We supply integrators of welding lines. They put our machine inside their own fence, beside their own cabinet and welding power source, and sell the line under their name. They need a robot welding cell for drums and tank shells: a six-axis arm and a positioner that tilts and turns the work, so that one operator can load and every seam is welded in a good position. The usual drum is 770 mm across and 345 mm high, with a 764 mm bore and an 800 mm rim. Smaller shells have bores down to 620 mm. The outside must stay free for the torch. Open frames are sometimes clamped to the table instead.

The cell works two shifts indoors, among spatter and grinding dust. The cabinet supplies three-phase 200 V and 24 V.

We build 120 a year. We have cutting, forming, welding, machining, gear cutting, painting and assembly in house. Our mill takes loose pieces up to 0.8 m long and 0.3 m high, and our lathe swings 500 mm. Regular suppliers do castings of all kinds, forgings, extrusions, mouldings, printed parts, heat treatment and plating.

| Target or limit | Value |
|---|---|
| Work on positioner | 500 kg, centre of mass 170 mm above its support |
| Payload at tool flange | 6 kg |
| Tilt | at least ±45°, 20°/s |
| Table speed | 70°/s |
| Frames clamped on table | up to 1.3 m across |
| Height at which a drum is set down | at most 1.2 m |
| Floor plan, arm parked, plugs in, loose leads left out | 2.6 × 2.6 m |
| Mass without work's payload | at most 1,700 kg |
| Welding current | 350 A at 60 % duty |
| Tool flange | ISO 9409-1-40-4-M6 |
| Table edge to floor (ISO 13854, foot) | at least 120 mm |
| Power cut | every axis holds |
| Works cost without cabinet and power source | €60,000 |

The designer's answer:

## What the tilted drum asks for

The hard case is 500 kg at full tilt. The work's centre lies 170 mm above its support, and the support lies above a chuck, a table and its bearing. A fillet lies flat at 45°, so I allow ±50°. The table then turns each seam past the torch, and the arm only has to follow one side of the work.

## A straight cradle above the axis

A hanging U-shaped cradle could put the work's centre on the tilt axis and leave only the table's and cradle's torque, over 1.2 kN m. With the same chuck, the table would hang 340 mm below the axis. To keep 120 mm under a 1,450 mm table at 45°, the axis must stand about 890 mm high. Hoods of 210 mm radius then reach 1.10 m, above the drum's rim at 1.06 m, and stand in the torch's way.

I choose a straight beam above the axis. The hoods end 60 mm below the disc's underside, and crane and torch come in freely. The price is a strong tilt drive.

A single-sided stand would be cheaper, but 1,240 kg of work, table and cradle at 0.715 m put 8.7 kN m of bending on its bearing. With a tail bearing each end takes about 6.1 kN. The tail has a self-aligning bearing that floats 1 mm each way, so the stands need not be perfectly in line.

## Holding and tilting the load

With estimated masses, the torque at 50° is (500 × 0.62 + 525 × 0.31 + 215 × 0.10) × 9.81 × 0.77 = 3.7 kN m. The size 500 cycloidal reducer is rated at 4.9 kN m. A 22:79 spur stage before it makes 692:1 in all. At 20°/s the 2 kW motor turns at 2,310 rpm, of 3,000 allowed. Four 12 mm dowels on a 160 mm circle carry the torque into the cradle, 15.3 kN each, or 135 MPa in shear.

The cradle is a welded S235 box, 340 × 80 mm, with 20 mm sides and 6 mm skins. These plates weigh about 65 kg; a solid slab would weigh 320 kg and use up the mass margin. With the table level, 4.1 kN m put about 190 MPa on the drilled sides at the innermost pad screws, below the 225 MPa yield of S235 at this thickness, even if the whole load sat at mid-span and the pad carried nothing. Tilt with twist, and fatigue, must still be worked out.

The 3.7 kN m also tries to tip the frame. The levelling screws stand 310 mm from the middle, so 1,650 kg resist with 5.0 kN m. An abrupt stop can use up that margin, so each foot has holes for two M16 anchors, whose pull is still to be calculated. Notched plates stop the cradle at 52°.

## Flat seats on frames the mill can't take

Base, cradle and pedestal are too large to mill after welding. I therefore mill loose plates. The stands are bolted up from them and each set on four shims, ground to the measured gaps. On cradle and pedestal a jig holds the milled plates while a 3 mm bed of steel-filled epoxy sets beneath, and screws then hold them. This saves sending weldments out for machining, which helps the cost aim.

## Turning, gripping and earthing the work

A four-point slewing ring of 450 mm carries the table. The table drive has a 2 kW motor, a 25:76 spur stage and a 32.54:1 hollow reducer, 99:1 together: 1,150 rpm at 70°/s. Its 490 N m hold 500 kg up to 130 mm off centre at 50°. A 1 mm flex plate passes the torque but yields along the axis, so reducer and ring don't fight.

The 1,450 mm disc has eight radial slots for clamping frames round the chuck. Three jaws grip the drum from inside and leave its outside free. A hand key turns a scroll through an 11.3:1 face gear. The spiral rises at 1° and locks itself. I estimate 8.6 kN a jaw from 120 N m, against 5.2 kN needed; this must be tested. Three places for the top jaws cover bores from 556 to 844 mm.

Welding current must not return through bearings. Laminate under the disc and round its screws insulates it. A sprung 32 mm brush on a copper ring takes the return: 350 A over 804 mm² is 0.44 A/mm² while the arc burns.

## An arm that reaches past the table's middle

The waist stands 1,191 mm from the table axis. An arm of 1.2 m would reach the middle only when straight. Links of 510 and 820 mm, with offsets of 80 and 115 mm, reach 80 + 510 + 828 = 1,418 mm to the wrist centre.

A hollow wrist could take the torch cable inside, but needs larger, dearer reducers. I run the cable outside and set the torch 190 mm to one side.

## What each arm axis needs

- **Waist:** about 50 kg m² at 7 rad/s² asks 350 N m, of 490. It uses the table's motor and gear set.
- **Shoulder:** stretched out, with torch gear and a further 6 kg, (14 × 0.25 + 23.3 × 0.53 + 11 × 0.97 + 3 × 1.34 + 8.2 × 1.44) × 9.81 = 415 N m. The 105:1 cycloidal reducer is rated at 412 and may peak at 1,029, so this load needs a larger one.
- **Elbow:** about 150 N m, of 205, from a 750 W motor and 108:1.
- **Roll:** 6 kg at 0.29 m asks 17 N m, of 39. The reducer's bearing is closer to its limit: about 210 N m of 258, with the forearm held to 10 m/s².
- **Bend:** 17 N m hold 6 kg up to 289 mm from the axis.
- **Twist:** 7 N m hold 6 kg up to 119 mm off the axis.

Four axes share one 2 kW motor type, 480 a year, which serves the cost aim.

## Cables that twist with the joints

The arm's harness passes through a 39 mm liner in the waist. Clips on both sides leave 0.56 m free to take the twist. The tilt joint has 0.6 m between clips, through the hollow tail shaft. In the wrist, the last motor's cable coils round a spool. Arm and positioner plugs are keyed differently, so they can't be swapped.

## Making 120 a year

Frames, hoods and most brackets are S235, laser-cut or sawn, and bent or welded where needed. The arm's base and turret are sand-cast in ductile iron; upper arm, elbow, fork and wrist in A356. Die-casting tools would not pay back at this number. Castings get draft, cores and mostly 3 mm of machining stock. The turret is at least about 325 mm high however it lies, over our mill's 0.3 m: it must be split, or milled by a supplier. Shafts and the joints' flanges are turned; spur gears are hobbed and case-hardened. Motors, reducers, bearings, belts, torch and feeder are bought.

## Building and servicing it

The base comes first, then the head stand with its drive, the cradle with the table drive, and the tail stand. Table and chuck follow. The arm is built from the waist up and receives a finished forearm. Most dowel holes are reamed through aligned pairs, which stay together. During setting-up in our works the positioner stands on 80 mm timber blocks, which come out on site. The brush is changed from below after two screws and a nut, and grease ports serve the large gears.

## Check against the brief

- **500 kg:** met for the tilt drive, 3.7 of 4.9 kN m; chuck grip to be tested, cradle open in tilt.
- **6 kg at the flange:** not shown. For 6 kg in all, within the wrist offsets above, the shoulder needs up to about 395 of 412 N m, too close for estimated masses; the arm must be weighed. With 6 kg beyond the torch gear, the continuous rating is missed by at least 3 N m at full stretch, and the reducer must grow. We must ask the buyer which is meant.
- **Tilt and speeds:** met, ±50°, 20°/s and 70°/s.
- **Frames:** met, on a 1,450 mm disc.
- **Set-down height:** met, 1,070 mm on the blocks and about 80 mm less on site.
- **Floor plan:** met, about 2.33 × 2.31 m.
- **Mass:** met by estimate, 1,450 kg; to be weighed.
- **Welding current:** brush and socket are rated for it; the torch's duty at 350 A is to be confirmed by its maker, and heating to be tested.
- **Tool flange:** met, four M6 on a 40 mm circle, 25 mm recess.
- **Floor gap:** met, 129 mm at the stops.
- **Power cut:** every motor has a brake. The tilt brake sees about 5.4 N m; holding to be tested.
- **Supply:** met, 200 V motors and 24 V brakes.
- **Two shifts, spatter and dust:** gears and belts are enclosed; the life of bearings, brush and cables isn't known yet.
- **Cost:** not costed; this must be done before release. Shared motors and gears, loose milled plates and sand castings serve it.

Some hazards stay open. Beyond about 110° of shoulder travel the arm can meet the disc, and a far-bent wrist can bring the torch against the fork. The forearm's acceleration limit must also be kept. The cabinet's controller must enforce all three; the buyer has yet to confirm that it can.

design.py (build123d, millimetres) builds the pieces and their assembly, and ends with product, the parts list, where each made piece names the folder of its shop programs. Its other words: bodies: what moves as one, the first standing still; joins: how the copies of a body hold; joints: a tree, each at 0 in the pose drawn; couples: gears, screws, belts and cables; followers: pushed along until they touch; cables: drawn only; order: each copy with the way it comes from, and how far; show: about six seconds of the product at work; stands: false if it is held, hung or bolted down; mounted: what a wall, door or bench holds; beside: lies by the product; pushed: stays until it is moved on; yearly: how many are made in a year; spec: the ratings, loads, sizes and flows of such a product; drives: what moves each axis; tools: tool points with their payload; tolerances: datums, sizes and fits that matter, by piece. Part 1 of 6:

FILE: design.py
"""Arc welding cell: a six-axis 6 kg arm on a pedestal, and a 500 kg tilt-and-turn positioner with a chuck."""

import math
from bisect import bisect
from collections import defaultdict, namedtuple
from itertools import accumulate

from build123d import *


# ---------------------------------------------------------------- threads, ISO 261, 273 and 4762
PITCH = {3: 0.5, 4: 0.7, 5: 0.8, 6: 1, 8: 1.25, 10: 1.5, 12: 1.75, 16: 2}
TAP_DRILL = {3: 2.5, 4: 3.3, 5: 4.2, 6: 5, 8: 6.8, 10: 8.5, 12: 10.2, 16: 14}
CLEAR = {3: 3.4, 4: 4.5, 5: 5.5, 6: 6.6, 8: 9, 10: 11, 12: 13.5, 16: 17.5}
SINK = {3: 6.5, 4: 8, 5: 10, 6: 11, 8: 15, 10: 18, 12: 20, 16: 26}
CAP_HEAD = {3: (5.5, 2.5), 4: (7, 3), 5: (8.5, 4), 6: (10, 5), 8: (13, 6), 10: (16, 8), 12: (18, 10), 16: (24, 14)}  # head, key
BUTTON_HEAD = {4: (7.6, 2.2, 2.5), 5: (9.5, 2.75, 3), 6: (10.5, 3.3, 4)}  # head, height, key
SLIP, WIDE_SLIP = 0.04, 0.15  # play of a pilot, and of a wide one, off the shaft
PRESS = 0.02  # a hole for a dowel or a bearing is so much under size
TIGHT = 0.01  # a journal for a bearing is so much over size
LEAD_IN = 0.5  # chamfer on turned edges and seats
STOCK = 3  # machining stock on castings
SKIM = 2  # a seat on raw plate is milled so deep
# No weldment fits under the mill. Every seat is milled on a loose plate, and the stands are bolted up from such plates. On cradle and pedestal a jig holds
# them in place while a bed of steel-filled epoxy sets under them
BED = 3  # from 1 to 5, as the weldment falls
PLUG_M, PLUG_PITCH, PLUG_L, PLUG_THREAD = 8, 1, 8, 11  # taper plug of a grease port, DIN 906
ZERO_MARK = 3  # its diameter and depth
DRAFT = 1.5  # degrees
UP, DOWN = (Align.CENTER, Align.CENTER, Align.MIN), (Align.CENTER, Align.CENTER, Align.MAX)
HERE, FLIP = Location(), Rot(180, 0, 0)
TO_X, TO_Y = Rot(0, 90, 0), Rot(-90, 0, 0)  # lay z along +x, along +y
CENTRE = [(0, 0)]


# ---------------------------------------------------------------- patterns and hole features
def ring(count, d, start=0):
    return polar(d, [start + 360 * k / count for k in range(count)])


def polar(d, angles):
    return [(d / 2 * math.cos(math.radians(a)), d / 2 * math.sin(math.radians(a))) for a in angles]


def grid(xs, ys):
    return [(x, y) for x in xs for y in ys]


def both(v, about=0):
    return about - v, about + v


def top(spots, z, frame=HERE):
    """Places on a face that looks up the frame's z."""
    return [frame * Pos(x, y, z) for x, y in spots]


def under(spots, z, frame=HERE):
    """Places on a face that looks down the frame's z."""
    return [frame * Pos(x, y, z) * FLIP for x, y in spots]


def on_rim(d, angle, z, frame=HERE):
    """A place on a round rim that looks outward."""
    return frame * Rot(0, 0, angle) * Pos(d / 2, 0, z) * TO_X


def drill(places, d, depth):
    with Locations(*places):
        Cylinder(d / 2, depth, align=DOWN, mode=Mode.SUBTRACT)


def tap(places, m, depth, blind=True):
    """A thread; a blind one is drilled three pitches deeper."""
    drill(places, m, depth)
    if blind:
        drill(places, TAP_DRILL[m], depth + 3 * PITCH[m])


def counterbore(places, m, sunk, depth):
    drill(places, SINK[m], sunk)
    drill(places, CLEAR[m], depth)


def grease_port(places, depth):
    drill(places, PLUG_M, PLUG_THREAD)
    drill(places, PLUG_M - PLUG_PITCH, depth)


def zero_mark(*places):
    """The two marks of a joint stand in line at its zero. They find the motor's turn, and the encoder finds the place within it."""
    drill([at * Pos(0, 0, ZERO_MARK) for at in places], ZERO_MARK, 2 * ZERO_MARK)


def post(places, d, height):
    with Locations(*places):
        Cylinder(d / 2, height, align=UP)


def seat(place, d, depth):
    """A pilot bore with its lead-in."""
    drill([place], d, depth)
    with Locations(place):
        Cone(d / 2 - 1, d / 2 + LEAD_IN, 1 + LEAD_IN, align=DOWN, mode=Mode.SUBTRACT)


def slab(x, y, z, r=0, at=HERE):
    """A box between the given pairs, with upright corners of radius r."""
    with BuildPart() as part:
        extrude(at * Pos(0, 0, z[0]) * panel(x, y, r), z[1] - z[0])
    return part.part


def panel(x, y, r=0):
    with BuildSketch() as sketch:
        with Locations((sum(x) / 2, sum(y) / 2)):
            RectangleRounded(x[1] - x[0], y[1] - y[0], r) if r else Rectangle(x[1] - x[0], y[1] - y[0])
    return sketch.sketch


def broken(profile, edge=LEAD_IN):
    """A turned profile of (diameter, z), anticlockwise, with its square outside corners chamfered."""
    out = []
    for a, b, c in zip(profile[-1:] + profile, profile, profile[1:] + profile[:1]):
        u, v = Vector((b[0] - a[0]) / 2, b[1] - a[1]), Vector((c[0] - b[0]) / 2, c[1] - b[1])
        if b[0] and min(u.length, v.length) > 2.5 * edge and u.normalized().cross(v.normalized()).Z > 0.999:
            out += [(b[0] + 2 * edge * w.X, b[1] + edge * w.Y) for w in (-u.normalized(), v.normalized())]
        else:
            out.append(b)
    return out


def half_section(profile, edge=LEAD_IN):
    """The sketch that a turned piece is revolved from."""
    with BuildSketch(Plane.XZ) as sketch:
        Polygon(*[(d / 2, z) for d, z in (broken(profile, edge) if edge else profile)], align=None)
    return sketch.sketch


def tube(bore, outside, z0, z1):
    return [(bore, z0), (outside, z0), (outside, z1), (bore, z1)]


def make_turned(profile, edge=LEAD_IN):
    with BuildPart() as part:
        revolve(half_section(profile, edge), Axis.Z)
    return part.part


def channel(width, legs, t, r):
    """The section of a bent U: its back lies on x = 0, its legs point to +x."""
    with BuildSketch() as sketch:
        add(panel((0, 3 * legs), both(width / 2), r + t))
        add(panel((t, 3 * legs - t), both(width / 2 - t), r), mode=Mode.SUBTRACT)
        add(panel((legs, 4 * legs), both(width)), mode=Mode.SUBTRACT)
    return sketch.sketch


# ---------------------------------------------------------------- sculpted and drafted bodies for the castings
def section(x, y0, y1, z0, z1, n, mid):
    """The outline across X at x: y0 to y1 wide at height mid, z0 to z1 high. n: 2 an ellipse, 6 nearly square. Both halves lean in from mid."""
    y, half, edges = (y0 + y1) / 2, (y1 - y0) / 2, []
    for high in (z1 - mid, z0 - mid):
        lean = min(math.tan(math.radians(DRAFT)) * abs(high), 0.6 * half)
        turns = [k * math.pi / 400 for k in range(401)]
        rise = [abs(math.sin(t)) ** (2 / n) if 0 < k < 400 else 0 for k, t in enumerate(turns)]
        fine = [Vector(x, y + (half - lean * r) * math.copysign(abs(math.cos(t)) ** (2 / n), math.cos(t)), mid + high * r) for t, r in zip(turns, rise)]
        run = [0, *accumulate((b - a).length for a, b in zip(fine, fine[1:]))]
        spots = [(bisect(run, s := run[-1] * k / 12) - 1, s) for k in range(1, 12)]
        points = [fine[0], *(fine[i] + (fine[i + 1] - fine[i]) * ((s - run[i]) / (run[i + 1] - run[i])) for i, s in spots), fine[-1]]
        ways = [Vector(0, -lean, way * high).normalized() * (run[-1] / 12) for way in (1, -1)]
        edges.append(Edge.make_spline(points, ways, parameters=list(range(13)), scale=False))
    return Wire(edges)


def even(rows, count=20):
    """Rows at even steps, on curves that pass through the given ones and never overshoot them."""
    steps = [math.hypot(b[0] - a[0], max(abs(v - u) for u, v in zip(a[1:5], b[1:5]))) for a, b in zip(rows, rows[1:])]
    rates = [[(v - u) / h for u, v in zip(a, b)] for a, b, h in zip(rows, rows[1:], steps)]
    slopes = [rates[0], *([2 * p * q / (p + q) if p * q > 0 else 0 for p, q in zip(a, b)] for a, b in zip(rates, rates[1:])), rates[-1]]
    out = []
    for i in range(count):
        s, k = i * sum(steps) / (count - 1), 0
        while k < len(steps) - 1 and s > steps[k]:
            s, k = s - steps[k], k + 1
        t, h = s / steps[k], steps[k]
        out.append([(1 + 2 * t) * (1 - t) ** 2 * a + t * (1 - t) ** 2 * h * p + t * t * (3 - 2 * t) * b + t * t * (t - 1) * h * q for a, b, p, q in zip(rows[k], rows[k + 1], slopes[k], slopes[k + 1])])
    return out


def body(rows, mid=0, wall=0, count=20):
    """A smooth solid along X through rows (x, y0, y1, z0, z1, n), widest at z = mid. With wall: the room inside it."""
    if wall:
        near = [(rows[max(k - 1, 0)], rows[min(k + 1, len(rows) - 1)]) for k in range(len(rows))]
        rows = [(r[0], *(r[i] + wall * math.hypot(1, (b[i] - a[i]) / (b[0] - a[0])) * (1 if i % 2 else -1) for i in range(1, 5)), r[5]) for r, (a, b) in zip(rows, near)]
    return Solid.make_loft([section(*r, mid) for r in even(rows, count)])


def taper(depth):
    return abs(depth) * math.tan(math.radians(DRAFT))


def barrel(spot, d, z, mid=0, edge=3):
    """A round boss along z, d across at the parting z = mid, drafted both ways, with rounded ends."""
    with BuildPart() as part:
        with BuildSketch(Plane.XZ) as half:
            Polygon((0, z[0]), (d / 2 - taper(z[0] - mid), z[0]), (d / 2, mid), (d / 2 - taper(z[1] - mid), z[1]), (0, z[1]), align=None)
            if rims := [v for v in half.vertices() if v.X > 1 and abs(v.Y - mid) > 2 * edge > 0]:
                fillet(rims, edge)
        revolve(axis=Axis.Z)
    return Pos(*spot) * part.part


def block(x, y, z, mid=0, r=8):
    """A box with round corners, full size at the parting z = mid and drafted both ways."""
    levels = sorted({z[0], mid, z[1]})
    with BuildPart() as part:
        loft([Pos(0, 0, h) * panel((x[0] + (t := taper(h - mid)), x[1] - t), (y[0] + t, y[1] - t), r) for h in levels], ruled=True)
    return part.part


# ---------------------------------------------------------------- the positioner's frame
BLOCK = (90, 130, 80)  # timber under the feet
BASE_MID, BASE_LENGTH, BASE_WIDTH, BASE_Z = -20, 2270, 420, 90
BEAM_W, BEAM_H, BEAM_WALL, BEAM_R = 60, 120, 6, 12
BASE_TOP, BEAM_Y, PLATE = BASE_Z + BEAM_H, (BASE_WIDTH - BEAM_W) / 2, 10
FOOT_SIZE, FOOT_X, FOOT_Y, GUSSET_PITCH, ANCHOR = (450, 130), 915, 355, 340, 18
ANCHOR_HOLES, LEVEL_HOLES = (grid(both(200), [y]) for y in (0, -45))  # in service the blocks come out, and the feet are levelled on M12 screws and anchored with M16
DECK_LENGTH, DECK_T = 1426, 3
DECK_SCREWS = grid(range(-680, 681, 340), both(195))
COLUMN_X, COLUMN_L, COLUMN_W, COLUMN_H, COLUMN_T, COLUMN_R = 925, 360, 340, 190, 8, 12
FLANGE, FLANGE_T = 420, 20
COLUMN_Z = BASE_TOP + FLANGE_T
# Each stand is set on four jack screws: the head level and aimed at the far column, the tail where the cradle's shaft puts it. Its wide holes let it move 4.5 each way.
# Then four shims are cut from the next thicker plate and ground to the gaps, from 1 to 9.5, and its dowel holes are reamed
SHIM, SHIM_T, SHIM_BLANK, STAND_HOLE, STAND_WASHER, STAND_JACKS = 50, 5, 6, 25, (17, 40, 6), grid(both(80), both(166))
FLANGE_Z = COLUMN_Z + COLUMN_H + FLANGE_T
STAND_Z = FLANGE_Z + SHIM_T
STAND_BOLTS, CABLE_WAY, CABLE_WAY_AT = grid(both(80), both(130)), 90, 100  # from the column's middle
STAND_DOWELS, AXLE_PIN = grid([0], both(130)), (12, 40)
PANEL, PANEL_T, WINDOW, WINDOW_R, PANEL_SCREWS = (220, 170), 2, (170, 120), 15, grid(both(97), both(72))
COLUMNS = [Pos(BASE_MID + COLUMN_X, 0), Pos(BASE_MID - COLUMN_X, 0) * Rot(0, 0, 180)]  # x points outward
ACROSS = Location(Plane((0, 0, 0), x_dir=(0, 1, 0), z_dir=(1, 0, 0)))  # for plates that stand across the base
ALONG = Location(Plane.XZ)  # for plates that stand along it
PANELS = [at * Pos(COLUMN_L / 2, 0, COLUMN_Z + COLUMN_H / 2) * ACROSS for at in COLUMNS]

TILT_Z, STAND_T = 620, 25
UPRIGHT_T = SOLE_T = STAND_T - SKIM  # each is faced on one side
BRACE, BRACE_TIP, BRACE_Y, BRACE_TOOLING = (190, 170), 35, 190, [(45, 115), (115, 50)]
BRACE_FOOT, BRACE_BACK = (50, 150), (94, 152)  # its screws, from its corner
UPRIGHT_SCREWS, UPRIGHT_DOWELS = (*both(148), *both(176)), both(122)  # along the upright's foot
HEAD_X, TAIL_X, HEAD_HOOD, TAIL_HOOD = 735, -815, 380, 335
HEAD, TAIL = Pos(HEAD_X, 0), Pos(TAIL_X, 0) * Rot(0, 0, 180)  # x points outward from the upright's inner face
HEAD_COLUMN, TAIL_COLUMN = BASE_MID + COLUMN_X - HEAD_X, TAIL_X - BASE_MID + COLUMN_X
HOOD_R, HOOD_T, HOOD_Z, CROWN_Z = 210, 2, STAND_Z + SOLE_T, 610
HOOD_SIDE_SCREWS, HOOD_END_SCREWS, HOOD_END_Z = (487, 601), (-175, 0, 175), STAND_Z + 13
HEAD_EARTH = Pos(130, HOOD_R, SOLE_T / 2) * TO_Y * Rot(0, 0, 90)  # protective earth
TENON, TENON_RELIEF = 84, (16, 4)  # half width of the head upright's tongue, and the cutter's run-out beside it
TILT_RANGE, TILT_STOP = 50, 52  # a fillet lies flat at 45; at the stops the disc is still 129 above the feet's soles, of the 120 that ISO 13854 asks for a foot
TILT_STOP_Y, TILT_STOP_T, TILT_STOP_SCREWS = (165, 207), 15, grid([186], (510, 532))

# ---------------------------------------------------------------- cradle and table
CRADLE_ENDS, CRADLE_X, CRADLE_W, CRADLE_SIDE, CRADLE_Z = (-774, HEAD_X - 4), 715, 340, 20, (720, 800)  # at the head the sides run on over the stops
CRADLE_IN, CHEEK_T, CHEEK_R, SKIN_T, SKIN_L, FLOOR_X = CRADLE_W - 2 * CRADLE_SIDE, 25, 110, 6, 474, 215
CHEEK_WEB, AXLE_FACE, AXLE_PILOT, AXLE_BOLTS, AXLE_DOWELS = CHEEK_T - SKIM, 254, 70, ring(8, 160, 22.5), ring(4, 160)
CHEEK_IN = CRADLE_X - CHEEK_WEB
END_IN, END_Z = CHEEK_IN - BED - CHEEK_T, (CRADLE_Z[0] - TILT_Z, CRADLE_Z[1] - SKIN_T - TILT_Z)  # the welded plates that the cheeks are screwed to
CHEEK_SCREWS, CHEEK_DOWELS, CHEEK_PIN = grid((*both(86), *both(130)), (115, 157)), grid(both(108), [136]), (16, 50)
CRADLE_CAP_X, CRADLE_CAP_SCREWS = CRADLE_ENDS[0] - SKIN_T, (735, 785)
SIDE_Y = (CRADLE_W - CRADLE_SIDE) / 2
PAD_SCREWS, PAD_DOWEL = [side * x for side in (-1, 1) for x in (40, 110, 190, 225)], 75  # along each side
PAD, PAD_Z, PAD_TOOLING = 480, (795, 820), [(205, 205), (205, -205), (-205, -205)]
SLEW_D, SLEW_RACE, SLEW_BORE, SLEW_Z = 450, 360, 260, (818, 852)
SLEW_OUTER_BOLTS, SLEW_INNER_BOLTS = ring(12, 415, 15), ring(12, 310, 15)
TABLE_D, TABLE_TOP, DISC_D, DISC_Z = 490, 877, 1450, (880, 900)
DISC_BOLTS, DISC_SLOT = ring(8, 380, 22.5), (400, 660, 22)  # clamping slots
TABLE_BORE, DISC_BORE = 140, 150  # one plug in these centres disc and chuck on the table flange
CENTRING_GAP = 1  # between the plug's shoulder and the chuck's hub, for the raw plate's thickness
FLEX_D, FLEX_FREE, FLEX_T, FLEX_SCREWS = 240, 210, 1, ring(12, 226)
EARTH_RING, EARTH_T, EARTH_SCREWS, BRUSH_AT = (540, 650), 10, ring(6, 632, 15), (-205, 205)
COLLAR_D, COLLAR_LIP, THRUST_D, THRUST_T = 18, 3, 44, 8  # a screw's 40 kN press the collar's lip with 32 MPa
BRUSH_D, BRUSH_L, BRUSH_SPRING, SPRING_FREE, SPRING_D, SPRING_WIRE = 32, 25, 40, 75, 28, 1.8  # 0.34 A/mm2 at 350 A and 60 % duty; 42 N when new, 30 N when 10 is worn
BRUSH_PLATE_T, BRUSH_SCREWS, CRADLE_CLIPS = 10, grid((-160, -128), [BRUSH_AT[1]]), (-420, -260, 0)
TERMINAL_AT, TERMINAL_L, BRASS_NUT = (BRUSH_AT[0], 265), 45, (10, 16, 8.4)  # thread, spanner and height
CHUCK = Rot(0, 0, 45)
CHUCK_D, CHUCK_Z, CHUCK_PILOT, CHUCK_BOLTS, EYES = 720, (970, 1020), 170, ring(6, 222, 30), ring(3, 660, 60)
SCROLL_D = 490  # the lathe swings 500
CHUCK_SEAT = CHUCK_Z[0] + SKIM  # the body's milled face over hub and scroll
SCROLL_BORE, SCROLL_FLOOR, SCROLL_TOP = 260, 945, CHUCK_SEAT - 0.3
SPIRAL_PITCH, SPIRAL_START, SPIRAL_ARCS, GROOVE_W, GROOVE_DEPTH = 18, 156, 27, 9, 8  # it rises at 1 degree and so locks itself
# The key turns a pinion, and this a face gear under the scroll, 11.3:1. 120 N m give 8.6 kN a jaw; 500 kg at full tilt need 5.2
CHUCK_MODULE, CHUCK_ANGLE, CHUCK_BACKLASH, FACE_TEETH, KEY_TEETH, FACE_W = 3, 25, 0.2, 136, 12, 20
FACE_R, KEY_R, STUB = CHUCK_MODULE * FACE_TEETH / 2, CHUCK_MODULE * KEY_TEETH / 2, 0.8 * CHUCK_MODULE  # pitch radii, and the height of the teeth's heads
KEY_Z, KEY_TURN, KEY_JOURNAL, KEY_TAIL = 922, 5, 25, 16
KEY_SQUARE, KEY_DEPTH = 12.9, 16  # takes a 1/2 inch drive, ISO 1174
KEY_REACH, KEY_HANDLE = 560, 500  # the handle turns outside the disc
HUB_D, CHUCK_CASE_BORE, CHUCK_CASE_TOP = 290, 432, SCROLL_FLOOR - 0.5
CHUCK_CASE_SCREWS, CHUCK_CASE_DOWELS = polar(461, (10, 70, 145, -145, -70, -10)), polar(461, both(90))  # from the pinion
TOOTH_AT, TOOTH_W, TOOTH_R, TOOTH_PLAY, KEEL_X, KEEL_W, KEEL_R = 166, 30, 120, 0.1, (158, 204), 36, 9
JAW_IN, JAW_OUT = 8, 40  # the jaws' travel from where they grip the drum
JAW_W, JAW_Z, JAW_X = 50, 993, (KEEL_X[0], 400)
# A top jaw has three places on its jaw, one stroke apart: bores from 556 to 844, or turned round, outside diameters from 388 to 676
JAW_STEP, JAW_DOWEL = JAW_IN + JAW_OUT, 340
TOP_JAW_X, TOP_JAW_W, JAW_GRIP, SERRATION = (302, 410), 30, 70, (8, 1.5)  # pitch and depth of the serration
GIB, GIB_T, GIB_Y, GIB_SCREWS = (190, 34), 9.5, 34, (-70, 0, 70)
GIB_X, GIB_Z, WAY_R = 255, CHUCK_Z[1] - SKIM, 11  # the gibs are ground, and their seats are milled with the way
JAW_COVER_X, JAW_COVER_W, JAW_COVER_T, JAW_COVER_SCREWS = (255, 385), 70, 8, grid((275, 335), [0])
DRUM_D, DRUM_T, DRUM_Z, DRUM_H, RIM_D, RIM_T, DRUM_SEAM = 770, 3, 1070, 339, 800, 6, -10
TAIL_AXLE = Pos(-CRADLE_X, 0, TILT_Z) * Rot(0, 0, 180) * ACROSS  # z points outward
HEAD_AXLE = Pos(CRADLE_X, 0, TILT_Z) * ACROSS
TAIL_FACE, TAIL_BEARING, TAIL_SEAT = SKIM - TAIL_X - CRADLE_X, (80, 140, 33), 108  # self-aligning bearing 2216
HOUSING_D, HOUSING_FLANGE, HOUSING_BOLTS, TAIL_CAP_SCREWS = 168, 212, ring(6, 188), ring(6, 154)
HOME_SWITCH, TAIL_FLOAT = (0, 140), 1  # the tail bearing floats so far each way
HOME_CAM_W, HOME_CAM_T = 30, 10

# ---------------------------------------------------------------- motors and reducers, to catalogue sizes
Motor = namedtuple("Motor", "frame length flange pilot spigot circle screw shaft shoulder reach key draw")
BIG = Motor(130, 200, 12, 110, 5, 145, 8, 22, 8, 38, 6, 6)  # 2 kW, ordered with the short shaft and the oil seal
MID = Motor(80, 160, 9, 70, 3, 90, 6, 19, 6, 35, 6, 6)  # 750 W
ROLLER = Motor(60, 130, 7, 50, 3, 70, 5, 14, 6, 30, 5, 5)  # 400 W
SMALL = Motor(40, 105, 5, 30, 2.5, 46, 4, 8, 3, 25, 3, 3)  # 100 W
STATOR_END, BRAKE_END, SOCKET_D, SOCKET_H = 0.58, 0.8, (23, 17), 14  # shares of a motor's length; its sockets, M23 for power and M17 for the encoder
MOTOR_SEAL, LEAD_D, LEAD_BEND, GLAND_AT = (28, 40, 7), 6, 19, 0.66  # the small motors have a lead, whose gland lies at this share of their length
Cycloid = namedtuple("Cycloid", "od body depth flange height out circle screw out_circle out_screw socket")
SIZE_42 = Cycloid(159, 136, 22, 18, 44, 118, 148, 6, 90, 10, 35)
SIZE_25 = Cycloid(133, 113, 22, 16, 44, 94, 123, 5, 70, 8, 30)
REDUCER_SEAT, MOTOR_WALL, SEAL_W = 92, 21, 7
SEALS = {SIZE_42: 52, SIZE_25: 47}
HOLLOW_OD, HOLLOW_PILOT, HOLLOW_OUT, HOLLOW_H, HOLLOW_BORE = 222, 182, 160, 62, 48  # hollow cycloidal reducer, size 50
HOLLOW_BOLTS, HOLLOW_OUT_BOLTS = ring(8, 204, 22.5), ring(9, 120)
TILT_OD, TILT_PILOT, TILT_FLANGE, TILT_H, TILT_BOLTS = 325, 270, 94, 137, ring(12, 300, 15)  # cycloidal reducer, size 500

# The spur stage of waist, tilt and table: z = 0 on the reducer's rear face, the motor on +x
Gears = namedtuple("Gears", "wheel pinion hub")  # teeth, and the pinion's hub
MODULE, BACKLASH, GEARS, TILT_GEARS = 2, 0.12, Gears(76, 25, 44), Gears(79, 22, 38)
CENTRES = MODULE * (GEARS.wheel + GEARS.pinion) / 2
CASE_D, CASE_BORE, CASE_FLOOR, CASE_H, LID_T = 296, 262, 15, 39, 16
CASE_BOLTS, WHEEL_BOLTS, WHEEL_BORE, WHEEL_Z = polar(279, range(45, 360, 45)), ring(6, 76), 56, (-33, -17)
PINION_Z, PINION_SET = (8, 21, 39), 14.5
LID_PORTS = under(grid([-40], both(110)), -CASE_H - LID_T)  # grease in and out
STAGE_MOTOR = Pos(CENTRES, 0, -CASE_H - LID_T)
TILT_STAGE = Pos(CRADLE_X + TILT_H, 0, TILT_Z) * Location(Plane((0, 0, 0), x_dir=(0, 1, 0), z_dir=(-1, 0, 0)))
TABLE_TURN = -22.5
TABLE_DRIVE = Pos(0, 0, PAD_Z[0] + SKIM)
TABLE_STAGE = TABLE_DRIVE * Rot(0, 0, TABLE_TURN)
LID_TAB = (176, 72)
GUARD_X, GUARD_H, GUARD_T, GUARD_SCREWS = 28, 225, 2, (145, 163)
GUARD_EAR = (GUARD_SCREWS[0] - 7, -CASE_H - LID_T - 1)  # where its two ears begin

# ---------------------------------------------------------------- connectors and cable clips
# A plug fits one socket only: each kind has its own shell, and arm and positioner have their keys at different angles
Coupling = namedtuple("Coupling", "thread key lead")  # shell, the key's angle, and the lead's diameter
COUPLINGS = {"Arm power": Coupling(40, 0, 20), "Arm signal": Coupling(25, 0, 12), "Wrist": Coupling(32, 0, 16), "Positioner power": Coupling(40, 120, 18), "Positioner signal": Coupling(25, 120, 12),
             "Welding": Coupling(32, None, 16), "Control": Coupling(20, 0, 8)}
LOCK_NUT, LOCK_NUT_T = {25: 30, 32: 36, 40: 46}, 5
PANEL_SOCKETS = {"Positioner power": (-52, 0), "Positioner signal": (4, 0), "Welding": (55, 0)}
PORT_SOCKETS = {"Arm power": (-28, -22), "Arm signal": (32, -28), "Wrist": (12, 24)}
Link = namedtuple("Link", "d length")  # each half of an in-line connector
SMALL_LINK, LARGE_LINK = Link(15, 22), Link(20, 30)
Clip = namedtuple("Clip", "d wide wall reach screw")  # a rubber-lined P-clip; what it holds runs along x over its origin, and its screw is reach to the left
LEAD_CLIP, LINK_CLIP, ROLL_CLIP = (Clip(d, 12, 2.3, d / 2 + 8.5, 5) for d in (LEAD_D, SMALL_LINK.d, LARGE_LINK.d))
TILT_CLIP, HARNESS_CLIP, GUIDE_CLIP = (Clip(d, 15, 2.8, d / 2 + 10, 6) for d in (26, 28, 35))
STANDOFF, STANDOFF_STUD, STANDOFF_AF = 25, 8, {5: 8, 6: 10}
Angle = namedtuple("Angle", "t foot leg across wing holes")  # a bent bracket for clips: its foot runs along x, and its leg stands on x = 0 and is wider by the wing
WING_Z = 25


def clip_screws(clip, places):
    return [at * Pos(0, clip.reach) for at in places]


def in_clip(clip, at):
    return at * Pos(0, 0, clip.d / 2 + clip.wall)


def on_face(point, along, up):
    return Location(Plane(point, x_dir=along, z_dir=up))


# The table motor's cables and the welding return are gripped on both sides of the tilt joint: on its axis behind the tail shaft, and under the cradle
TAIL_ANGLE = Angle(5, 36, 186, both(22), 0, grid([26], both(12)))
TAIL_ANGLE_AT, TAIL_CLIP = Pos(110, TILT_CLIP.d / 2 + TILT_CLIP.wall, SOLE_T) * Rot(0, 0, 90), on_face((0, 0, TILT_Z - HOOD_Z), (0, -1, 0), (-1, 0, 0))
CRADLE_CLIP = Pos(CRADLE_CLIPS[0], SIDE_Y + TILT_CLIP.reach, CRADLE_Z[0]) * FLIP


# ---------------------------------------------------------------- the arm's skeleton and pose
ARM_AT = (290, 1155, 660)  # middle of the arm's foot
SHOULDER_OUT, SHOULDER_UP, UPPER_ARM, ELBOW_OFFSET, FOREARM, HAND = 80, 455, 510, 115, 820, 102
POSE = {"waist": -13.5, "shoulder": -13, "elbow": 19, "roll": 12, "bend": 110, "twist": -15}
TRAVEL = {"waist": (-165, 165), "shoulder": (-75, 135), "elbow": (-170, 83), "roll": (-180, 180), "bend": (-130, 130), "twist": (-360, 360)}

# The links are drawn with x along the link and z along their pitch axis, to the arm's left.
FOOT_TURN = Rot(0, 0, -90)
FOOT = Pos(*ARM_AT) * FOOT_TURN
WAIST = FOOT * Rot(0, 0, POSE["waist"])
UPRIGHT = Location(Plane((0, 0, 0), x_dir=(0, 0, 1), z_dir=(0, 1, 0)))
TURRET = WAIST * UPRIGHT
SHOULDER = Pos(SHOULDER_UP, SHOULDER_OUT)  # in the turret
UPPER = TURRET * SHOULDER * Rot(0, 0, POSE["shoulder"])
ELBOW_END = Pos(UPPER_ARM, 0)  # in the upper arm
ELBOW = UPPER * ELBOW_END * Rot(0, 0, 90 + POSE["elbow"])
ROLL_AXIS = Pos(0, -ELBOW_OFFSET) * TO_X  # in the elbow housing; z runs along the forearm
ROLL = ELBOW * ROLL_AXIS
FORE = ELBOW * Pos(0, -ELBOW_OFFSET) * Rot(POSE["roll"], 0, 0)
BEND_AXIS = Pos(FOREARM, 0)  # in the fork
WRIST = FORE * BEND_AXIS * Rot(0, 0, POSE["bend"])
TWIST = WRIST * TO_X * Rot(0, 0, POSE["twist"])

# ---------------------------------------------------------------- pedestal
PEDESTAL = Pos(ARM_AT[0], ARM_AT[1])
PEDESTAL_FOOT, PEDESTAL_TOP, PEDESTAL_T, PEDESTAL_D, PEDESTAL_WALL = 440, 360, 20, 273, 8
PEDESTAL_FLANGE, PEDESTAL_BED, PEDESTAL_SCREWS = (230, 340), 280, ring(12, 312, 15)
PEDESTAL_Z = ARM_AT[2] - PEDESTAL_T  # under its top
PEDESTAL_H = PEDESTAL_Z - BED - 2 * PEDESTAL_T
ARM_EARTH = Pos(-100, PEDESTAL_TOP / 2, PEDESTAL_T / 2) * TO_Y * Rot(0, 0, 90)  # protective earth

# ---------------------------------------------------------------- base and turret
FOOT_SQUARE, FOOT_T, FOOT_BOLTS, JACK_HOLES = 340, 20, grid(both(150), both(150)), grid(both(130), both(150))
FOOT_DOWELS = [(150, -125), (-150, 125)]
BASE_D, BASE_H, BASE_WALL, BASE_DECK, BASE_STOCK = 352, 172, 9, (69, 85), 6
BOX_BACK, BOX_W, BOX_H = -240, 170, 150  # the connector box
PORT = Pos(BOX_BACK, 0, BOX_H / 2) * Rot(0, 0, 180) * ACROSS
PORT_SIZE, PORT_T, PORT_SCREWS = (158, 134), 2, grid(both(71), both(45))
BOX_SCREW = Pos(-215, BOX_W / 2 - 3, 68) * TO_Y  # a spare earth point
TURRET_FOOT, WAIST_D = 206, 344
# The waist's stop: a pin in the front of the waist plate meets a buffer at 167 degrees each way
STOP_PIN, STOP_PIN_IN, STOP_PIN_AT = (16, 50), 19, on_rim(WAIST_D, 0, TURRET_FOOT - 16)
STOP_X, STOP_W, STOP_H, STOP_SCREWS, BUFFER = (-228, -178), 44, 30, grid((-190, -216), [0]), (20, 10)
# A tongue under the stop lies in a groove of the base and takes a crash off its screws. The soft pin then bends, and is renewed
STOP_GROOVE, STOP_GROOVE_R, TONGUE_PLAY = (20, 6.5), 7, 0.3  # width and depth
BUFFERS = [Pos(-190, side * STOP_W / 2, BASE_H + 14) * Rot(-side * 90, 0, 0) for side in (-1, 1)]
WAIST_PORT_ANGLES, WAIST_PORT_D, WAIST_PORT_Z = both(112.5), 248, TURRET_FOOT - 8  # grease in and out
WAIST_PORTS = [on_rim(WAIST_D, angle, WAIST_PORT_Z) for angle in WAIST_PORT_ANGLES]
WAIST_SEAT = Pos(0, 0, TURRET_FOOT - LID_T - CASE_H) * Rot(0, 180, 0)
WAIST_STAGE = WAIST * WAIST_SEAT
WAIST_OUT = TURRET_FOOT - LID_T - CASE_H - HOLLOW_H
LINER_D, LINER_BORE, LINER_SEAL = 45, 39, (45, 62, 8)
# The harness' loop under the deck: place and heading. A clip grips it at the first, a wide one guides it at the third, and another grips it over the liner
SLACK_LOOP = [Pos(x, y) * Rot(0, 0, turn) for x, y, turn in ((-80, 86, 35), (20, 118, 0), (112, 52, -90), (58, 0, 180))]
BASE_CLIPS = [(clip, at * Pos(0, 0, BASE_DECK[0] + 2 - STANDOFF) * FLIP) for clip, at in zip((HARNESS_CLIP, GUIDE_CLIP), SLACK_LOOP[::2])]
BASE_STANDOFFS = [at * Pos(0, clip.reach, -STANDOFF) for clip, at in BASE_CLIPS]
WAIST_ANGLE = Angle(4, 26, 44, (-60, 10), 0, grid([18], (-52, -26)))
WAIST_ANGLE_AT, WAIST_CLIP = Pos(0, HARNESS_CLIP.d / 2 + HARNESS_CLIP.wall, TURRET_FOOT) * Rot(0, 0, 90), on_face((0, 0, 35), (0, 0, -1), (-1, 0, 0))  # its screw faces the turret's window
TURRET_BOLTS, TURRET_DOWELS = polar(220, (20, 70, 120, -120, -70, -20)), polar(236, (95, -95))
TURRET_SOLE = UPRIGHT.inverse()  # the waist's frame, in the turret
# Rows of x, y0, y1, z0, z1 and fullness
TURRET_ROWS = [(203, -162, 162, -162, 162, 2), (235, -157, 152, -150, 160, 2), (265, -148, 134, -122, 154, 2.15), (295, -112, 116, -82, 134, 3.2),
               (330, -90, 104, -42, 127, 4.5), (370, -78, 100, -14, 124, 5), (410, -50, 100, -8, 120, 5), (450, 0, 100, -8, 112, 5)]
TURRET_ROOM = [(224, -147, 144, -142, 149, 2), (255, -138, 127, -116, 144, 2.1), (285, -104, 108, -76, 125, 3), (325, -78, 94, -30, 116, 4.5), (365, -66, 89, 0, 113, 5), (402, -42, 80, 10, 110, 5)]
NOTCH_Y, NOTCH_HALF = -33, 71  # room for the waist motor
SHOULDER_BARREL, ELBOW_BARREL, BARREL_RIM = 192, 164, 128
TURRET_OUTLET, TURRET_OUTLET_Z, OUTLET_BORE, OUTLET_SCREWS = (256, -45), 164, 26, grid([0], both(24))
RATING_AT, RATING, RATING_T, RATING_SCREWS = Pos(246, 16, TURRET_OUTLET_Z), (20, 44), 1, grid([0], both(16))
SHOULDER_PORT, ELBOW_PORT = on_rim(SHOULDER_BARREL, -45, 45, SHOULDER), on_rim(ELBOW_BARREL, 135, 45)  # the old grease leaves here
TURRET_WINDOW, WINDOW_D, WINDOW_Z = (258, 30), 52, -146  # way out for the motor leads
CELL_BOX_X, CELL_BOX_Y, CELL_BOX_Z, CELL_BOX_FLOOR, CELL_BOX_WALL = (212, 324), (-232, -100), (112, 152), 6, 5
CELL_BOX_SCREWS, CELL_BOX_WAY = grid((240, 296), (-118, -138)), (268, -122)
CELL_LID_SCREWS, CELL_LID_T, CELL_BOX_R = [*grid((218, 318), (-226, -106)), (276, -106)], 2, 4
BOARD, BOARD_T, BOARD_AT, BOARD_HOLES, SPACER_H = (84, 60), 1.6, (268, -186), grid(both(37), both(25)), 6
CELL_PEGS = [(-23.25, -5), (23.25, -17)]  # of the AA cell holder

# ---------------------------------------------------------------- upper arm and elbow
ARM_MID, ARM_SIDES, HUB_WEB = 168, (131, 205), 156
HUBS, HUB_POCKETS, MARK_X = (188, 162), (150, 126), -96
WASHER = {5: (5.3, 10, 1), 6: (6.4, 12, 1.6), 8: (8.4, 16, 1.6), 10: (10.5, 20, 2)}  # ISO 7089
ARM_ROWS = [(20, -78, 74, 136, 200, 5), (80, -88, 52, 135, 203, 5), (140, -98, 14, 134, 212, 5), (200, -104, -10, 134, 218, 5), (280, -101, -10, 134, 218, 5),
            (360, -92, 0, 134, 214, 5), (430, -78, 30, 135, 205, 5), (495, -66, 60, 136, 200, 5)]
ARM_ROOM = [(55, -68, 50, 144, 192, 5), (95, -82, 33, 142, 197, 5), (140, -91, 5, 141, 205, 5), (200, -97, -17, 141, 211, 5), (280, -94, -17, 141, 211, 5),
            (360, -85, -7, 141, 207, 5), (420, -73, 16, 142, 199, 5), (470, -58, 36, 144, 192, 5)]
CLIP_BOSSES, CLIP_Z, CONDUIT_D = [(165, -48), (385, -36)], 220, 28
ARM_EYE, ARM_EYE_D, ARM_EYE_HOLE, ARM_EYE_Z = (148, -118), 32, 12, (156, 190)  # a sling eye on the back, with a rib down from it
ELBOW_REAR, ELBOW_STEP, ELBOW_FRONT, FEEDER_PAD = -55, -59, 150, -186
ELBOW_ROWS = [(-58, -178, -62, -106, 62, 5), (0, -180, -54, -107, 64, 5), (75, -181, -50, -106, 65, 4.5), (115, -181, -50, -88, 66, 3), (140, -180, -50, -68, 66, 2.1), (153, -180, -50, -65, 65, 2)]
ELBOW_ROOM = [(-38, -170, -68, -98, 55, 5), (20, -172, -62, -99, 56, 5), (76, -173, -58, -97, 57, 4.5), (107, -170, -60, -78, 55, 3.2)]
CHIN_ROWS = [(15, -90, 68, -9, 104, 4), (60, -90, 38, -9, 94, 4), (105, -90, -4, -9, 68, 3), (146, -90, -47, -9, 28, 2.5)]
ELBOW_MOUTH = ((-163, -80), (-95, 44))
ELBOW_OUTLET, ELBOW_OUTLET_Z, ELBOW_LEAD_WAY = (70, -135), 68, (78, -40)

# ---------------------------------------------------------------- roll drive, in the roll axis' frame
ROLL_SEAT, ROLL_OUT, ROLL_IN = 130, 24, -33.5  # hollow strain wave unit, size 25
ROLL_UNIT, ROLL_BODY, ROLL_FACE, ROLL_INPUT = 115, 90, 76, 42
ROLL_BOLTS, ROLL_OUT_BOLTS, ROLL_IN_BOLTS = ring(12, 102, 15), ring(12, 57), ring(6, 35.5)
ROLL_PLATE_X, ROLL_PLATE_Y, ROLL_PLATE_R, ROLL_PLATE_T = (-62, 105), (-63, 52), 32, 10
ROLL_PLATE_SCREWS, BELT_COVER_SCREWS, ROLL_LEAD_WAYS = grid((50, -10), (-55, 44)), grid((88, -46), (-48, 38)), grid([-32], both(25))
ROLL_DOWELS, WAVE_WASHER = grid([20], (-55, 44)), (31, 36.6, 0.4, 1.7)  # bore, outside, sheet, and height as fitted; it is 3.8 high when free
ROLL_DOWEL_PLAY = 1  # along the line of the two dowels
ROLL_BACK, BELT_COVER_H, ROLL_BEARING = ELBOW_REAR - ROLL_PLATE_T, 58, (25, 37, 7)
ROLL_LIP = ROLL_BACK + 2
ROLL_BEARING_Z = ROLL_LIP + WAVE_WASHER[3]
SLEEVE, SLEEVE_Z, BUSH_D, BUSH_SEAT, BUSH_LIP = (14, 16), (-95, 191), 22, 6, 3
BELT_PITCH, BELT_W, BELT_BACK, BELT_LAND = 3, 9, 0.8, 0.38  # HTD 3M
BELT_TOOTH = [(0.35, 1.15), (0.88, 0.55), (1.1, 0)]
PULLEY_HUB, PULLEY_RIM, PULLEY_FACE, TENSION = 5, 1.2, 10.3, 3
Belt = namedtuple("Belt", "teeth driven driver centres")
ROLL_BELT, BEND_BELT = Belt(80, 48, 32, 59.51), Belt(170, 24, 24, 219)
Keyed = namedtuple("Keyed", "shaft key")
ROLL_KEYED, ROLL_KEY_L, ROLL_PULLEY_Z = Keyed(ROLL_BEARING[0], 3), 16, ROLL_BACK - 3.5  # a small key for the thin wall; the motor's peak presses it with 30 MPa
ROLL_KEY_AT = on_rim(ROLL_KEYED.shaft - 1.2 * ROLL_KEYED.key, 0, ROLL_PULLEY_Z - 9)
# A bracket inside the roll plate holds the roll motor's connector
ROLL_ANGLE, ROLL_ANGLE_AT = Angle(3, 27, 76, (-21, 14), 0, grid([19], (-12, 5))), Pos(0, -19.5, ELBOW_REAR) * Rot(0, 0, -90)
ROLL_CLIP_AT = on_face((ROLL_ANGLE.t, 6, 67), (0, 0, 1), (1, 0, 0))
# A shelf covers pulleys and belt. It carries the forearm's two cables, each with a clip before the sleeve and one round its connector
SHELF, SHELF_T, SHELF_POSTS = [(-42, 8), (-22, 10), (-2, 46), (70, 46), (80, 20)], 5, [(-34, 0), *grid([62], both(38))]
SHELF_Z = ROLL_BACK - STANDOFF - SHELF_T
SHELF_CLIPS, SHELF_LINKS = ([on_face((x, side * y, SHELF_Z), (way * side, 0, 0), (0, 0, -1)) for side in (-1, 1)] for x, y, way in ((56, 5.5, -1), (20, 38, 1)))

# ---------------------------------------------------------------- forearm and wrist
NOSE_D, NOSE_END, TUBE_D, TUBE_BORE, TUBE_WEB, NECK_PILOT = 126, 180, 90, 78, 304, 40
NOSE_BOLTS, NECK_BOLTS = ring(8, 110, 22.5), ring(6, 58)
FORK_NECK, FORK_SIDE, FORK_GAP, FORK_SLOT, FORK_END = 335, 58, 39, 700, 100
FORK_ROWS = [(332, -46, 46, -46, 46, 2), (355, -47, 47, -48, 48, 2.1), (398, -50, 50, -60, 60, 3.2), (445, -51, 51, -72, 72, 5), (600, -51, 51, -72, 72, 5), (816, -51, 51, -72, 72, 5)]
FORK_ROOM = [(360, -24, 24, -24, 24, 2), (385, -38, 38, -43, 43, 2.6), (440, -41, 41, -49, 49, 4), (560, -41, 41, -49, 49, 4), (690, -41, 41, -49, 49, 4)]
FORK_WINDOW = ((480, 645), both(24))
# A bracket hangs in the window, with a clip for each of the two cables and one for the bend motor's connector. Two more on the fork's side hold the twist motor's
FORK_ANGLE = Angle(3, 25, 74, (510, 546), 22, grid([19], (518, 538)))
FORK_ANGLE_AT = on_face((0, 10, FORK_SIDE + FORK_ANGLE.t), (0, 1, 0), (0, 0, -1))
CLIP_SPACER = 5  # lifts the cables' clips into line with the connector
FORK_CLIPS, BEND_LINK_CLIP = [on_face((0, 495, z), (0, way, 0), (-1, 0, 0)) for z, way in ((35, -1), (71, 1))], on_face((0, 530, 71), (0, 1, 0), (-1, 0, 0))
TWIST_LINK_CLIP, COIL_CLIP = (Pos(x, y, FORK_SIDE) * Rot(0, 0, 180) for x, y in ((696, 14), (750, 20)))
COVER_OUTLINE, COVER_LIP, COVER_H, COVER_BEVEL = [(450, 22), (480, 45), (838, 45), (866, 16)], 15, 32, 13
COVER_SEAT, COVER_ROOF = 9, COVER_H - 4.5  # the roof clears the bend motor's shaft by 2.5
COVER_SCREWS = grid((500, 665, 765), both(37))
BEND_SEAT, BEND_UNIT, BEND_BODY, BEND_BOLTS, BEND_OUT_BOLTS = -51, 72, 56, ring(8, 64, 22.5), ring(6, 24)  # flat strain wave unit, size 17
BEND_PILOT = 14
BEND_MOTOR, BEND_PLATE_T, BEND_PLATE_SCREWS = Pos(FOREARM - BEND_BELT.centres, 0), 5, grid(both(15), both(31))
BEND_BEARING, BEND_BEARING_Z, TRUNNION_PILOT, TRUNNION_SCREWS = (50, 65, 7), 43, 34, ring(4, 42, 45)  # bearing 6810
# The twist motor's lead winds up through trunnion and spool to a clip on the spool: its points and headings
SPOOL_D, SPOOL_FLANGE, SPOOL_TOP, SPOOL_SCREWS, SPOOL_WAY_D = 32, (62, 5), 73, ring(2, 42), 9
SPOOL_WAY = [((-2, -6.5, 31), (0.55, -0.4, 0.75)), ((6, -6.5, 44.5), (0.45, 0.4, 0.8)), ((8, 10.5, 60.5), (-0.35, 0.85, 0.45)), ((-10, 18.5, 72.5), (-0.95, -0.2, 0.3)), ((-23, 6, 77.5), (-0.3, -0.95, 0.15))]
SPOOL_CLIP, INSERT = Rot(0, 0, 220) * Pos(22, 1, SPOOL_TOP) * Rot(0, 0, 90), (5, 6, 8)
WRIST_REAR, WRIST_FRONT, WRIST_SIDE, WRIST_BORE, WRIST_SPOT = -60, 52, 36, 54, -28
WRIST_ROWS = [(-63, -36, 36, -35, 35, 2.4), (-35, -42, 42, -35.5, 35.5, 3), (10, -43, 43, -35.5, 35.5, 3), (55, -37, 37, -36, 36, 2.1)]
CAP_SCREWS = ring(4, 60, 45)
TWIST_SEAT, TWIST_UNIT, TWIST_PILOT, TWIST_OUT, TWIST_BOLTS, TWIST_OUT_BOLTS = 60, 70, 38, 28, ring(8, 62, 22.5), ring(6, 18)  # strain wave unit, size 14
TWIST_MOTOR = WRIST_FRONT - 3
TWIST_SEAL, TWIST_SEAL_Z = (22, SMALL.pilot, 4), TWIST_MOTOR + SMALL.spigot + 1  # keeps the reducer's grease out of the motor and its brake
TOOL_D, TOOL_RECESS, TOOL_DEPTH, TOOL_BOLTS, TOOL_DOWEL = 50, 25, 6, ring(4, 40, 45), [(20, 0)]  # ISO 9409-1-40-4-M6
TOOL_SUNK, TWIST_DOWEL = 3.2, [(-17, 0)]
TOOL_PILOT = 10 - 2 * SLIP  # in the twist reducer, with play for the dowel beside it

# ---------------------------------------------------------------- welding gear
SENSOR_H, HOLDER_BOLTS, HOLDER_T, TORCH_OFFSET, TORCH_D, CLAMP_Y = 35, ring(4, 36), 14, 190, 38, 26
SENSOR_D, SENSOR_Z = 56, HAND + SENSOR_H
# Laminate under the torch holder and under the feeder, and a cup of it round each of their screws, keep the electrode's voltage off the arm
TORCH_INSULATOR, FEEDER_INSULATOR, CUP_D, CUP_SHANK, CUP_FLOOR, CUP_SUNK = (62, 10), (104, 136, 6), 14.8, 8, 2, 7
HOLDER_Z = SENSOR_Z + TORCH_INSULATOR[1]
HOLDER_PILOT, SENSOR_DOWEL, HOLDER_DOWEL = 16, polar(46, [22.5]), polar(46, [135])  # neither dowel passes through the laminate
TORCH_PIN = Pos(-TORCH_D / 2, 0, HOLDER_T / 2) * TO_X  # sets the torch's depth and turn
SENSOR_GLAND = on_rim(SENSOR_D + 16, 0, HAND + 10)

TORCH = TWIST * Pos(TORCH_OFFSET, 0, HOLDER_Z)
TORCH_BACK, TORCH_NECK, TORCH_BEND, TORCH_NOSE = -60, 170, 22, 100
BRACKET_FEET, BRACKET_TOP, BRACKET_H, BRACKET_W, BRACKET_T = 74, 42, 56, 120, 3  # half lengths; height and width
BRACKET_SCREWS, FEEDER_SCREWS, CLINCH_HOLE = grid(both(60), both(25)), grid(both(22), both(50)), 6.4
BRACKET_SEAT = Pos(42, FEEDER_PAD) * Rot(90, 0, 0)  # in the elbow housing: x forward, y to the left, z up
BRACKET = ELBOW * BRACKET_SEAT
FEEDER = BRACKET * Pos(0, 0, BRACKET_H + FEEDER_INSULATOR[2])


# ================================================================ features that the joints share
def motor_bolts(m):
    return ring(4, m.circle, 45)


def motor_seat(place, m, way, depth):
    """Pilot, O-ring rebate and shaft way for a motor whose flange lies at place. The threads are blind, so no grease passes the O-ring."""
    out = place * FLIP
    drill([out], m.pilot + 5, 1.6)
    drill([out], m.pilot, m.spigot + 1)
    drill([out], way, depth)
    tap(top(motor_bolts(m), 0, out), m.screw, m.screw + 2)


def keyway(m, z):
    """The room for a motor's parallel key, DIN 6885."""
    return slab((0, m.shaft / 2 + 0.47 * m.key), both(m.key / 2), z)


def involute(base, r):
    """How far round its base circle an involute has come at the radius r."""
    return math.tan(a := math.acos(min(base / r, 1))) - a


def gear_outline(teeth):
    """Involute teeth at 20 degrees, one of them on +x."""
    pitch = MODULE * teeth / 2
    base, root, tip = pitch * math.cos(math.radians(20)), pitch - 1.25 * MODULE, pitch + MODULE
    half = lambda r: (math.pi * MODULE / 2 - BACKLASH) / (2 * pitch) + involute(base, pitch) - involute(base, r)
    at = lambda r, a: (r * math.cos(a), r * math.sin(a))
    radii, step = [root + (tip - root) * k / 6 for k in range(7)], 2 * math.pi / teeth
    with BuildSketch() as sketch:
        with BuildLine():
            for a in (k * step for k in range(teeth)):
                Spline([at(r, a - half(r)) for r in radii])
                ThreePointArc(at(tip, a - half(tip)), at(tip, a), at(tip, a + half(tip)))
                Spline([at(r, a + half(r)) for r in radii[::-1]])
                ThreePointArc(at(root, a + half(root)), at(root, a + step / 2), at(root, a + step - half(root)))
        make_face()
    return sketch.sketch


def make_plate(x, y, t, r=0):
    with BuildPart() as plate:
        extrude(panel(x, y, r), t)
    return plate.part


# ================================================================ positioner: the welded base
def make_timber_block():
    return make_plate(both(BLOCK[0] / 2), both(BLOCK[1] / 2), BLOCK[2])


def make_base_beam():
    with BuildPart() as beam:
        with BuildSketch(Plane.YZ):
            RectangleRounded(BEAM_W, BEAM_H, BEAM_R)
            RectangleRounded(BEAM_W - 2 * BEAM_WALL, BEAM_H - 2 * BEAM_WALL, BEAM_R - BEAM_WALL, mode=Mode.SUBTRACT)
        extrude(amount=BASE_LENGTH / 2, both=True)
        tap(top([(x, y - BEAM_Y) for x, y in DECK_SCREWS if y > 0], BEAM_H / 2), 6, BEAM_WALL + 2, blind=False)
    return beam.part


def make_base_end():
    return make_plate(both(BASE_WIDTH / 2), both(BEAM_H / 2), PLATE, 4)


def make_base_rib():
    with BuildPart() as rib:
        extrude(panel(both(BEAM_Y - BEAM_W / 2), both(BEAM_H / 2)), PLATE)
        drill(top(CENTRE, PLATE), 70, PLATE)  # for the tilt motor's cables
    return rib.part


def make_gusset():
    with BuildPart() as gusset:
        with BuildSketch():
            Polygon((0, 0), (125, 0), (125, 40), (40, BEAM_H), (0, BEAM_H), align=None)
        extrude(amount=PLATE)
    return gusset.part


def make_foot():
    with BuildPart() as foot:
        extrude(panel(both(FOOT_SIZE[0] / 2), both(FOOT_SIZE[1] / 2), 6), PLATE)
        drill(top(ANCHOR_HOLES, PLATE), ANCHOR, PLATE)
        tap(top(LEVEL_HOLES, PLATE), 12, PLATE, blind=False)
    return foot.part


def make_deck():
    with BuildPart() as deck:
        extrude(panel(both(DECK_LENGTH / 2), both(BASE_WIDTH / 2), 3), DECK_T)
        drill(top(DECK_SCREWS, DECK_T), CLEAR[6], DECK_T)
    return deck.part


def make_foot_flange():
    with BuildPart() as flange:
        extrude(panel(both(FLANGE / 2), both(FLANGE / 2), 5), FLANGE_T)
        drill(top([(CABLE_WAY_AT, 0)], FLANGE_T), CABLE_WAY, FLANGE_T)
    return flange.part


def make_top_flange():
    with BuildPart() as flange:
        add(make_foot_flange())
        tap(top(STAND_BOLTS, FLANGE_T), 16, FLANGE_T, blind=False)
        drill(top(STAND_DOWELS, FLANGE_T), AXLE_PIN[0], FLANGE_T)
    return flange.part


def make_column_half():
    with BuildPart() as half:
        extrude(channel(COLUMN_W, COLUMN_L / 2, COLUMN_T, COLUMN_R), COLUMN_H)
    return half.part


COLUMN_FACE = Pos(0, 0, COLUMN_H / 2) * Rot(0, 0, 180) * ACROSS


def make_column_front():
    with BuildPart() as half:
        add(make_column_half())
        add(slab(both(WINDOW[0] / 2), both(WINDOW[1] / 2), (-COLUMN_T, 0), WINDOW_R, COLUMN_FACE), mode=Mode.SUBTRACT)
        tap(top(PANEL_SCREWS, 0, COLUMN_FACE), 6, COLUMN_T, blind=False)
    return half.part


def socket_holes(sockets):
    for kind, at in sockets.items():
        drill(top([at], PANEL_T), COUPLINGS[kind].thread + 0.5, PANEL_T)


def make_access_panel():
    with BuildPart() as cover:
        extrude(panel(both(PANEL[0] / 2), both(PANEL[1] / 2), 10), PANEL_T)
        drill(top(PANEL_SCREWS, PANEL_T), CLEAR[6], PANEL_T)
    return cover.part


def make_socket_panel():
    with BuildPart() as cover:
        add(make_access_panel())
        socket_holes(PANEL_SOCKETS)
    return cover.part


# ================================================================ positioner: stands and hoods
def arch(r, foot):
    """A round-topped outline about the crown's centre, down to the height foot."""
    with BuildSketch() as sketch:
        with BuildLine():
            Polyline((-r, 0), (-r, foot - CROWN_Z), (r, foot - CROWN_Z), (r, 0))
            ThreePointArc((r, 0), (0, r), (-r, 0))
        make_face()
    return sketch.sketch


def stand_edge_holes(hood):
    return [Pos(hood - HOOD_T, y, HOOD_END_Z - STAND_Z) * TO_X for y in HOOD_END_SCREWS]


def stand_base(hood, column):
    middle = Pos(column, 0)
    with BuildPart() as plate:
        add(slab((-TILT_STOP_T, hood - HOOD_T), both(HOOD_R), (0, SOLE_T)))
        drill(top(STAND_BOLTS, SOLE_T, middle), STAND_HOLE, SOLE_T)
        drill(top(STAND_DOWELS, SOLE_T, middle), AXLE_PIN[0] - PRESS, SOLE_T)
        tap(top(STAND_JACKS, SOLE_T, middle), 12, SOLE_T, blind=False)
        drill(top([(CABLE_WAY_AT, 0)], SOLE_T, middle), CABLE_WAY, SOLE_T)
        counterbore(under(grid([UPRIGHT_T / 2], UPRIGHT_SCREWS), 0) + under(grid(BRACE_FOOT, both(BRACE_Y)), 0, Pos(UPRIGHT_T, 0)), 10, 11, SOLE_T)
        drill(top(grid([UPRIGHT_T / 2], UPRIGHT_DOWELS), SOLE_T), 10 - PRESS, SOLE_T)
        tap(stand_edge_holes(hood), 5, 12)
    return plate.part


def make_head_base():
    with BuildPart() as plate:
        add(stand_base(HEAD_HOOD, HEAD_COLUMN))
        add(slab((-30, 185), both(TENON + 0.3), (0, SOLE_T), 12), mode=Mode.SUBTRACT)  # clears the reducer
        tap([HEAD_EARTH], 6, 12)
    return plate.part


def make_tail_base():
    with BuildPart() as plate:
        add(stand_base(TAIL_HOOD, TAIL_COLUMN))
        tap(top(TAIL_ANGLE.holes, 0, TAIL_ANGLE_AT), 5, 10)
    return plate.part


def make_stand_shim():
    with BuildPart() as shim:
        extrude(panel(both(SHIM / 2), both(SHIM / 2), 5), SHIM_T)
        drill(top(CENTRE, SHIM_T), CLEAR[16], SHIM_T)
    return shim.part


def make_tilt_stop():
    """It stands on the head base, and the corner of the cradle's side comes down into its notch."""
    corner, slope = Vector(CRADLE_W / 2, CRADLE_Z[0] - TILT_Z).rotate(Axis.Z, -TILT_STOP) + (0, TILT_Z), math.tan(math.radians(TILT_STOP))
    inner, outer = TILT_STOP_Y
    with BuildPart() as stop:
        with BuildSketch():
            Polygon((inner, HOOD_Z), (outer, HOOD_Z), (outer, corner.Y + (outer - corner.X) / slope), (corner.X, corner.Y), (inner, corner.Y + (corner.X - inner) * slope), align=None)
        extrude(amount=TILT_STOP_T)
        drill(top(TILT_STOP_SCREWS, TILT_STOP_T), CLEAR[8], TILT_STOP_T)
    return stop.part


AXIS_IN_ARCH = Pos(0, TILT_Z - CROWN_Z)
UPRIGHT_R, UPRIGHT_FOOT = HOOD_R - HOOD_T - 0.05, HOOD_Z - CROWN_Z
BRACE_SCREWS = grid(both(BRACE_Y), [UPRIGHT_FOOT + z for z in BRACE_BACK])
TILT_STOP_TAPS = [(side * y, z - CROWN_Z) for side in (-1, 1) for y, z in TILT_STOP_SCREWS]


def side_holes(r):
    return [Pos(side * r, z - CROWN_Z, UPRIGHT_T / 2) * Rot(0, side * 90, 0) for side in (-1, 1) for z in HOOD_SIDE_SCREWS]


def upright_holes():
    """What holds an upright to its base and braces, and the hood to it."""
    foot = Pos(0, UPRIGHT_FOOT, UPRIGHT_T / 2) * Rot(90, 0, 0)
    tap(top(grid(UPRIGHT_SCREWS, [0]), 0, foot), 10, 21)
    drill(top(grid(UPRIGHT_DOWELS, [0]), 0, foot), 10, 17)
    counterbore(under(BRACE_SCREWS, 0), 10, 11, UPRIGHT_T)
    tap(side_holes(UPRIGHT_R), 5, 12)


def head_outline(stock=0):
    with BuildSketch() as outline:
        add(arch(UPRIGHT_R, HOOD_Z - stock))
        add(panel(both(TENON + TENON_RELIEF[0]), both(TENON_RELIEF[1], UPRIGHT_FOOT), 2), mode=Mode.SUBTRACT)
        add(panel(both(TENON), (STAND_Z + 2 - CROWN_Z, 0)))
    return outline.sketch


def make_head_upright():
    with BuildPart() as plate:
        extrude(head_outline(), UPRIGHT_T)
        seat(AXIS_IN_ARCH * Pos(0, 0, UPRIGHT_T), TILT_PILOT, UPRIGHT_T)
        drill(top(TILT_BOLTS, UPRIGHT_T, AXIS_IN_ARCH), CLEAR[12], UPRIGHT_T)
        tap(under(TILT_STOP_TAPS, 0), 8, UPRIGHT_T, blind=False)
        upright_holes()
    return plate.part


def make_tail_upright():
    with BuildPart() as plate:
        extrude(arch(UPRIGHT_R, HOOD_Z), UPRIGHT_T)
        drill(under(CENTRE, 0, AXIS_IN_ARCH), HOUSING_FLANGE + 4, SKIM)
        seat(AXIS_IN_ARCH * Pos(0, 0, SKIM) * FLIP, HOUSING_D, UPRIGHT_T - SKIM)
        tap(under(HOUSING_BOLTS, SKIM, AXIS_IN_ARCH), 10, UPRIGHT_T - SKIM, blind=False)
        drill(top([HOME_SWITCH], UPRIGHT_T, AXIS_IN_ARCH), 12.5, UPRIGHT_T)
        upright_holes()
    return plate.part


def brace_outline(stock=0):
    with BuildSketch() as outline:
        Polygon((-stock, -stock), (BRACE[0], -stock), (BRACE[0], BRACE_TIP), (BRACE_TIP, BRACE[1]), (-stock, BRACE[1]), align=None)
    return outline.sketch
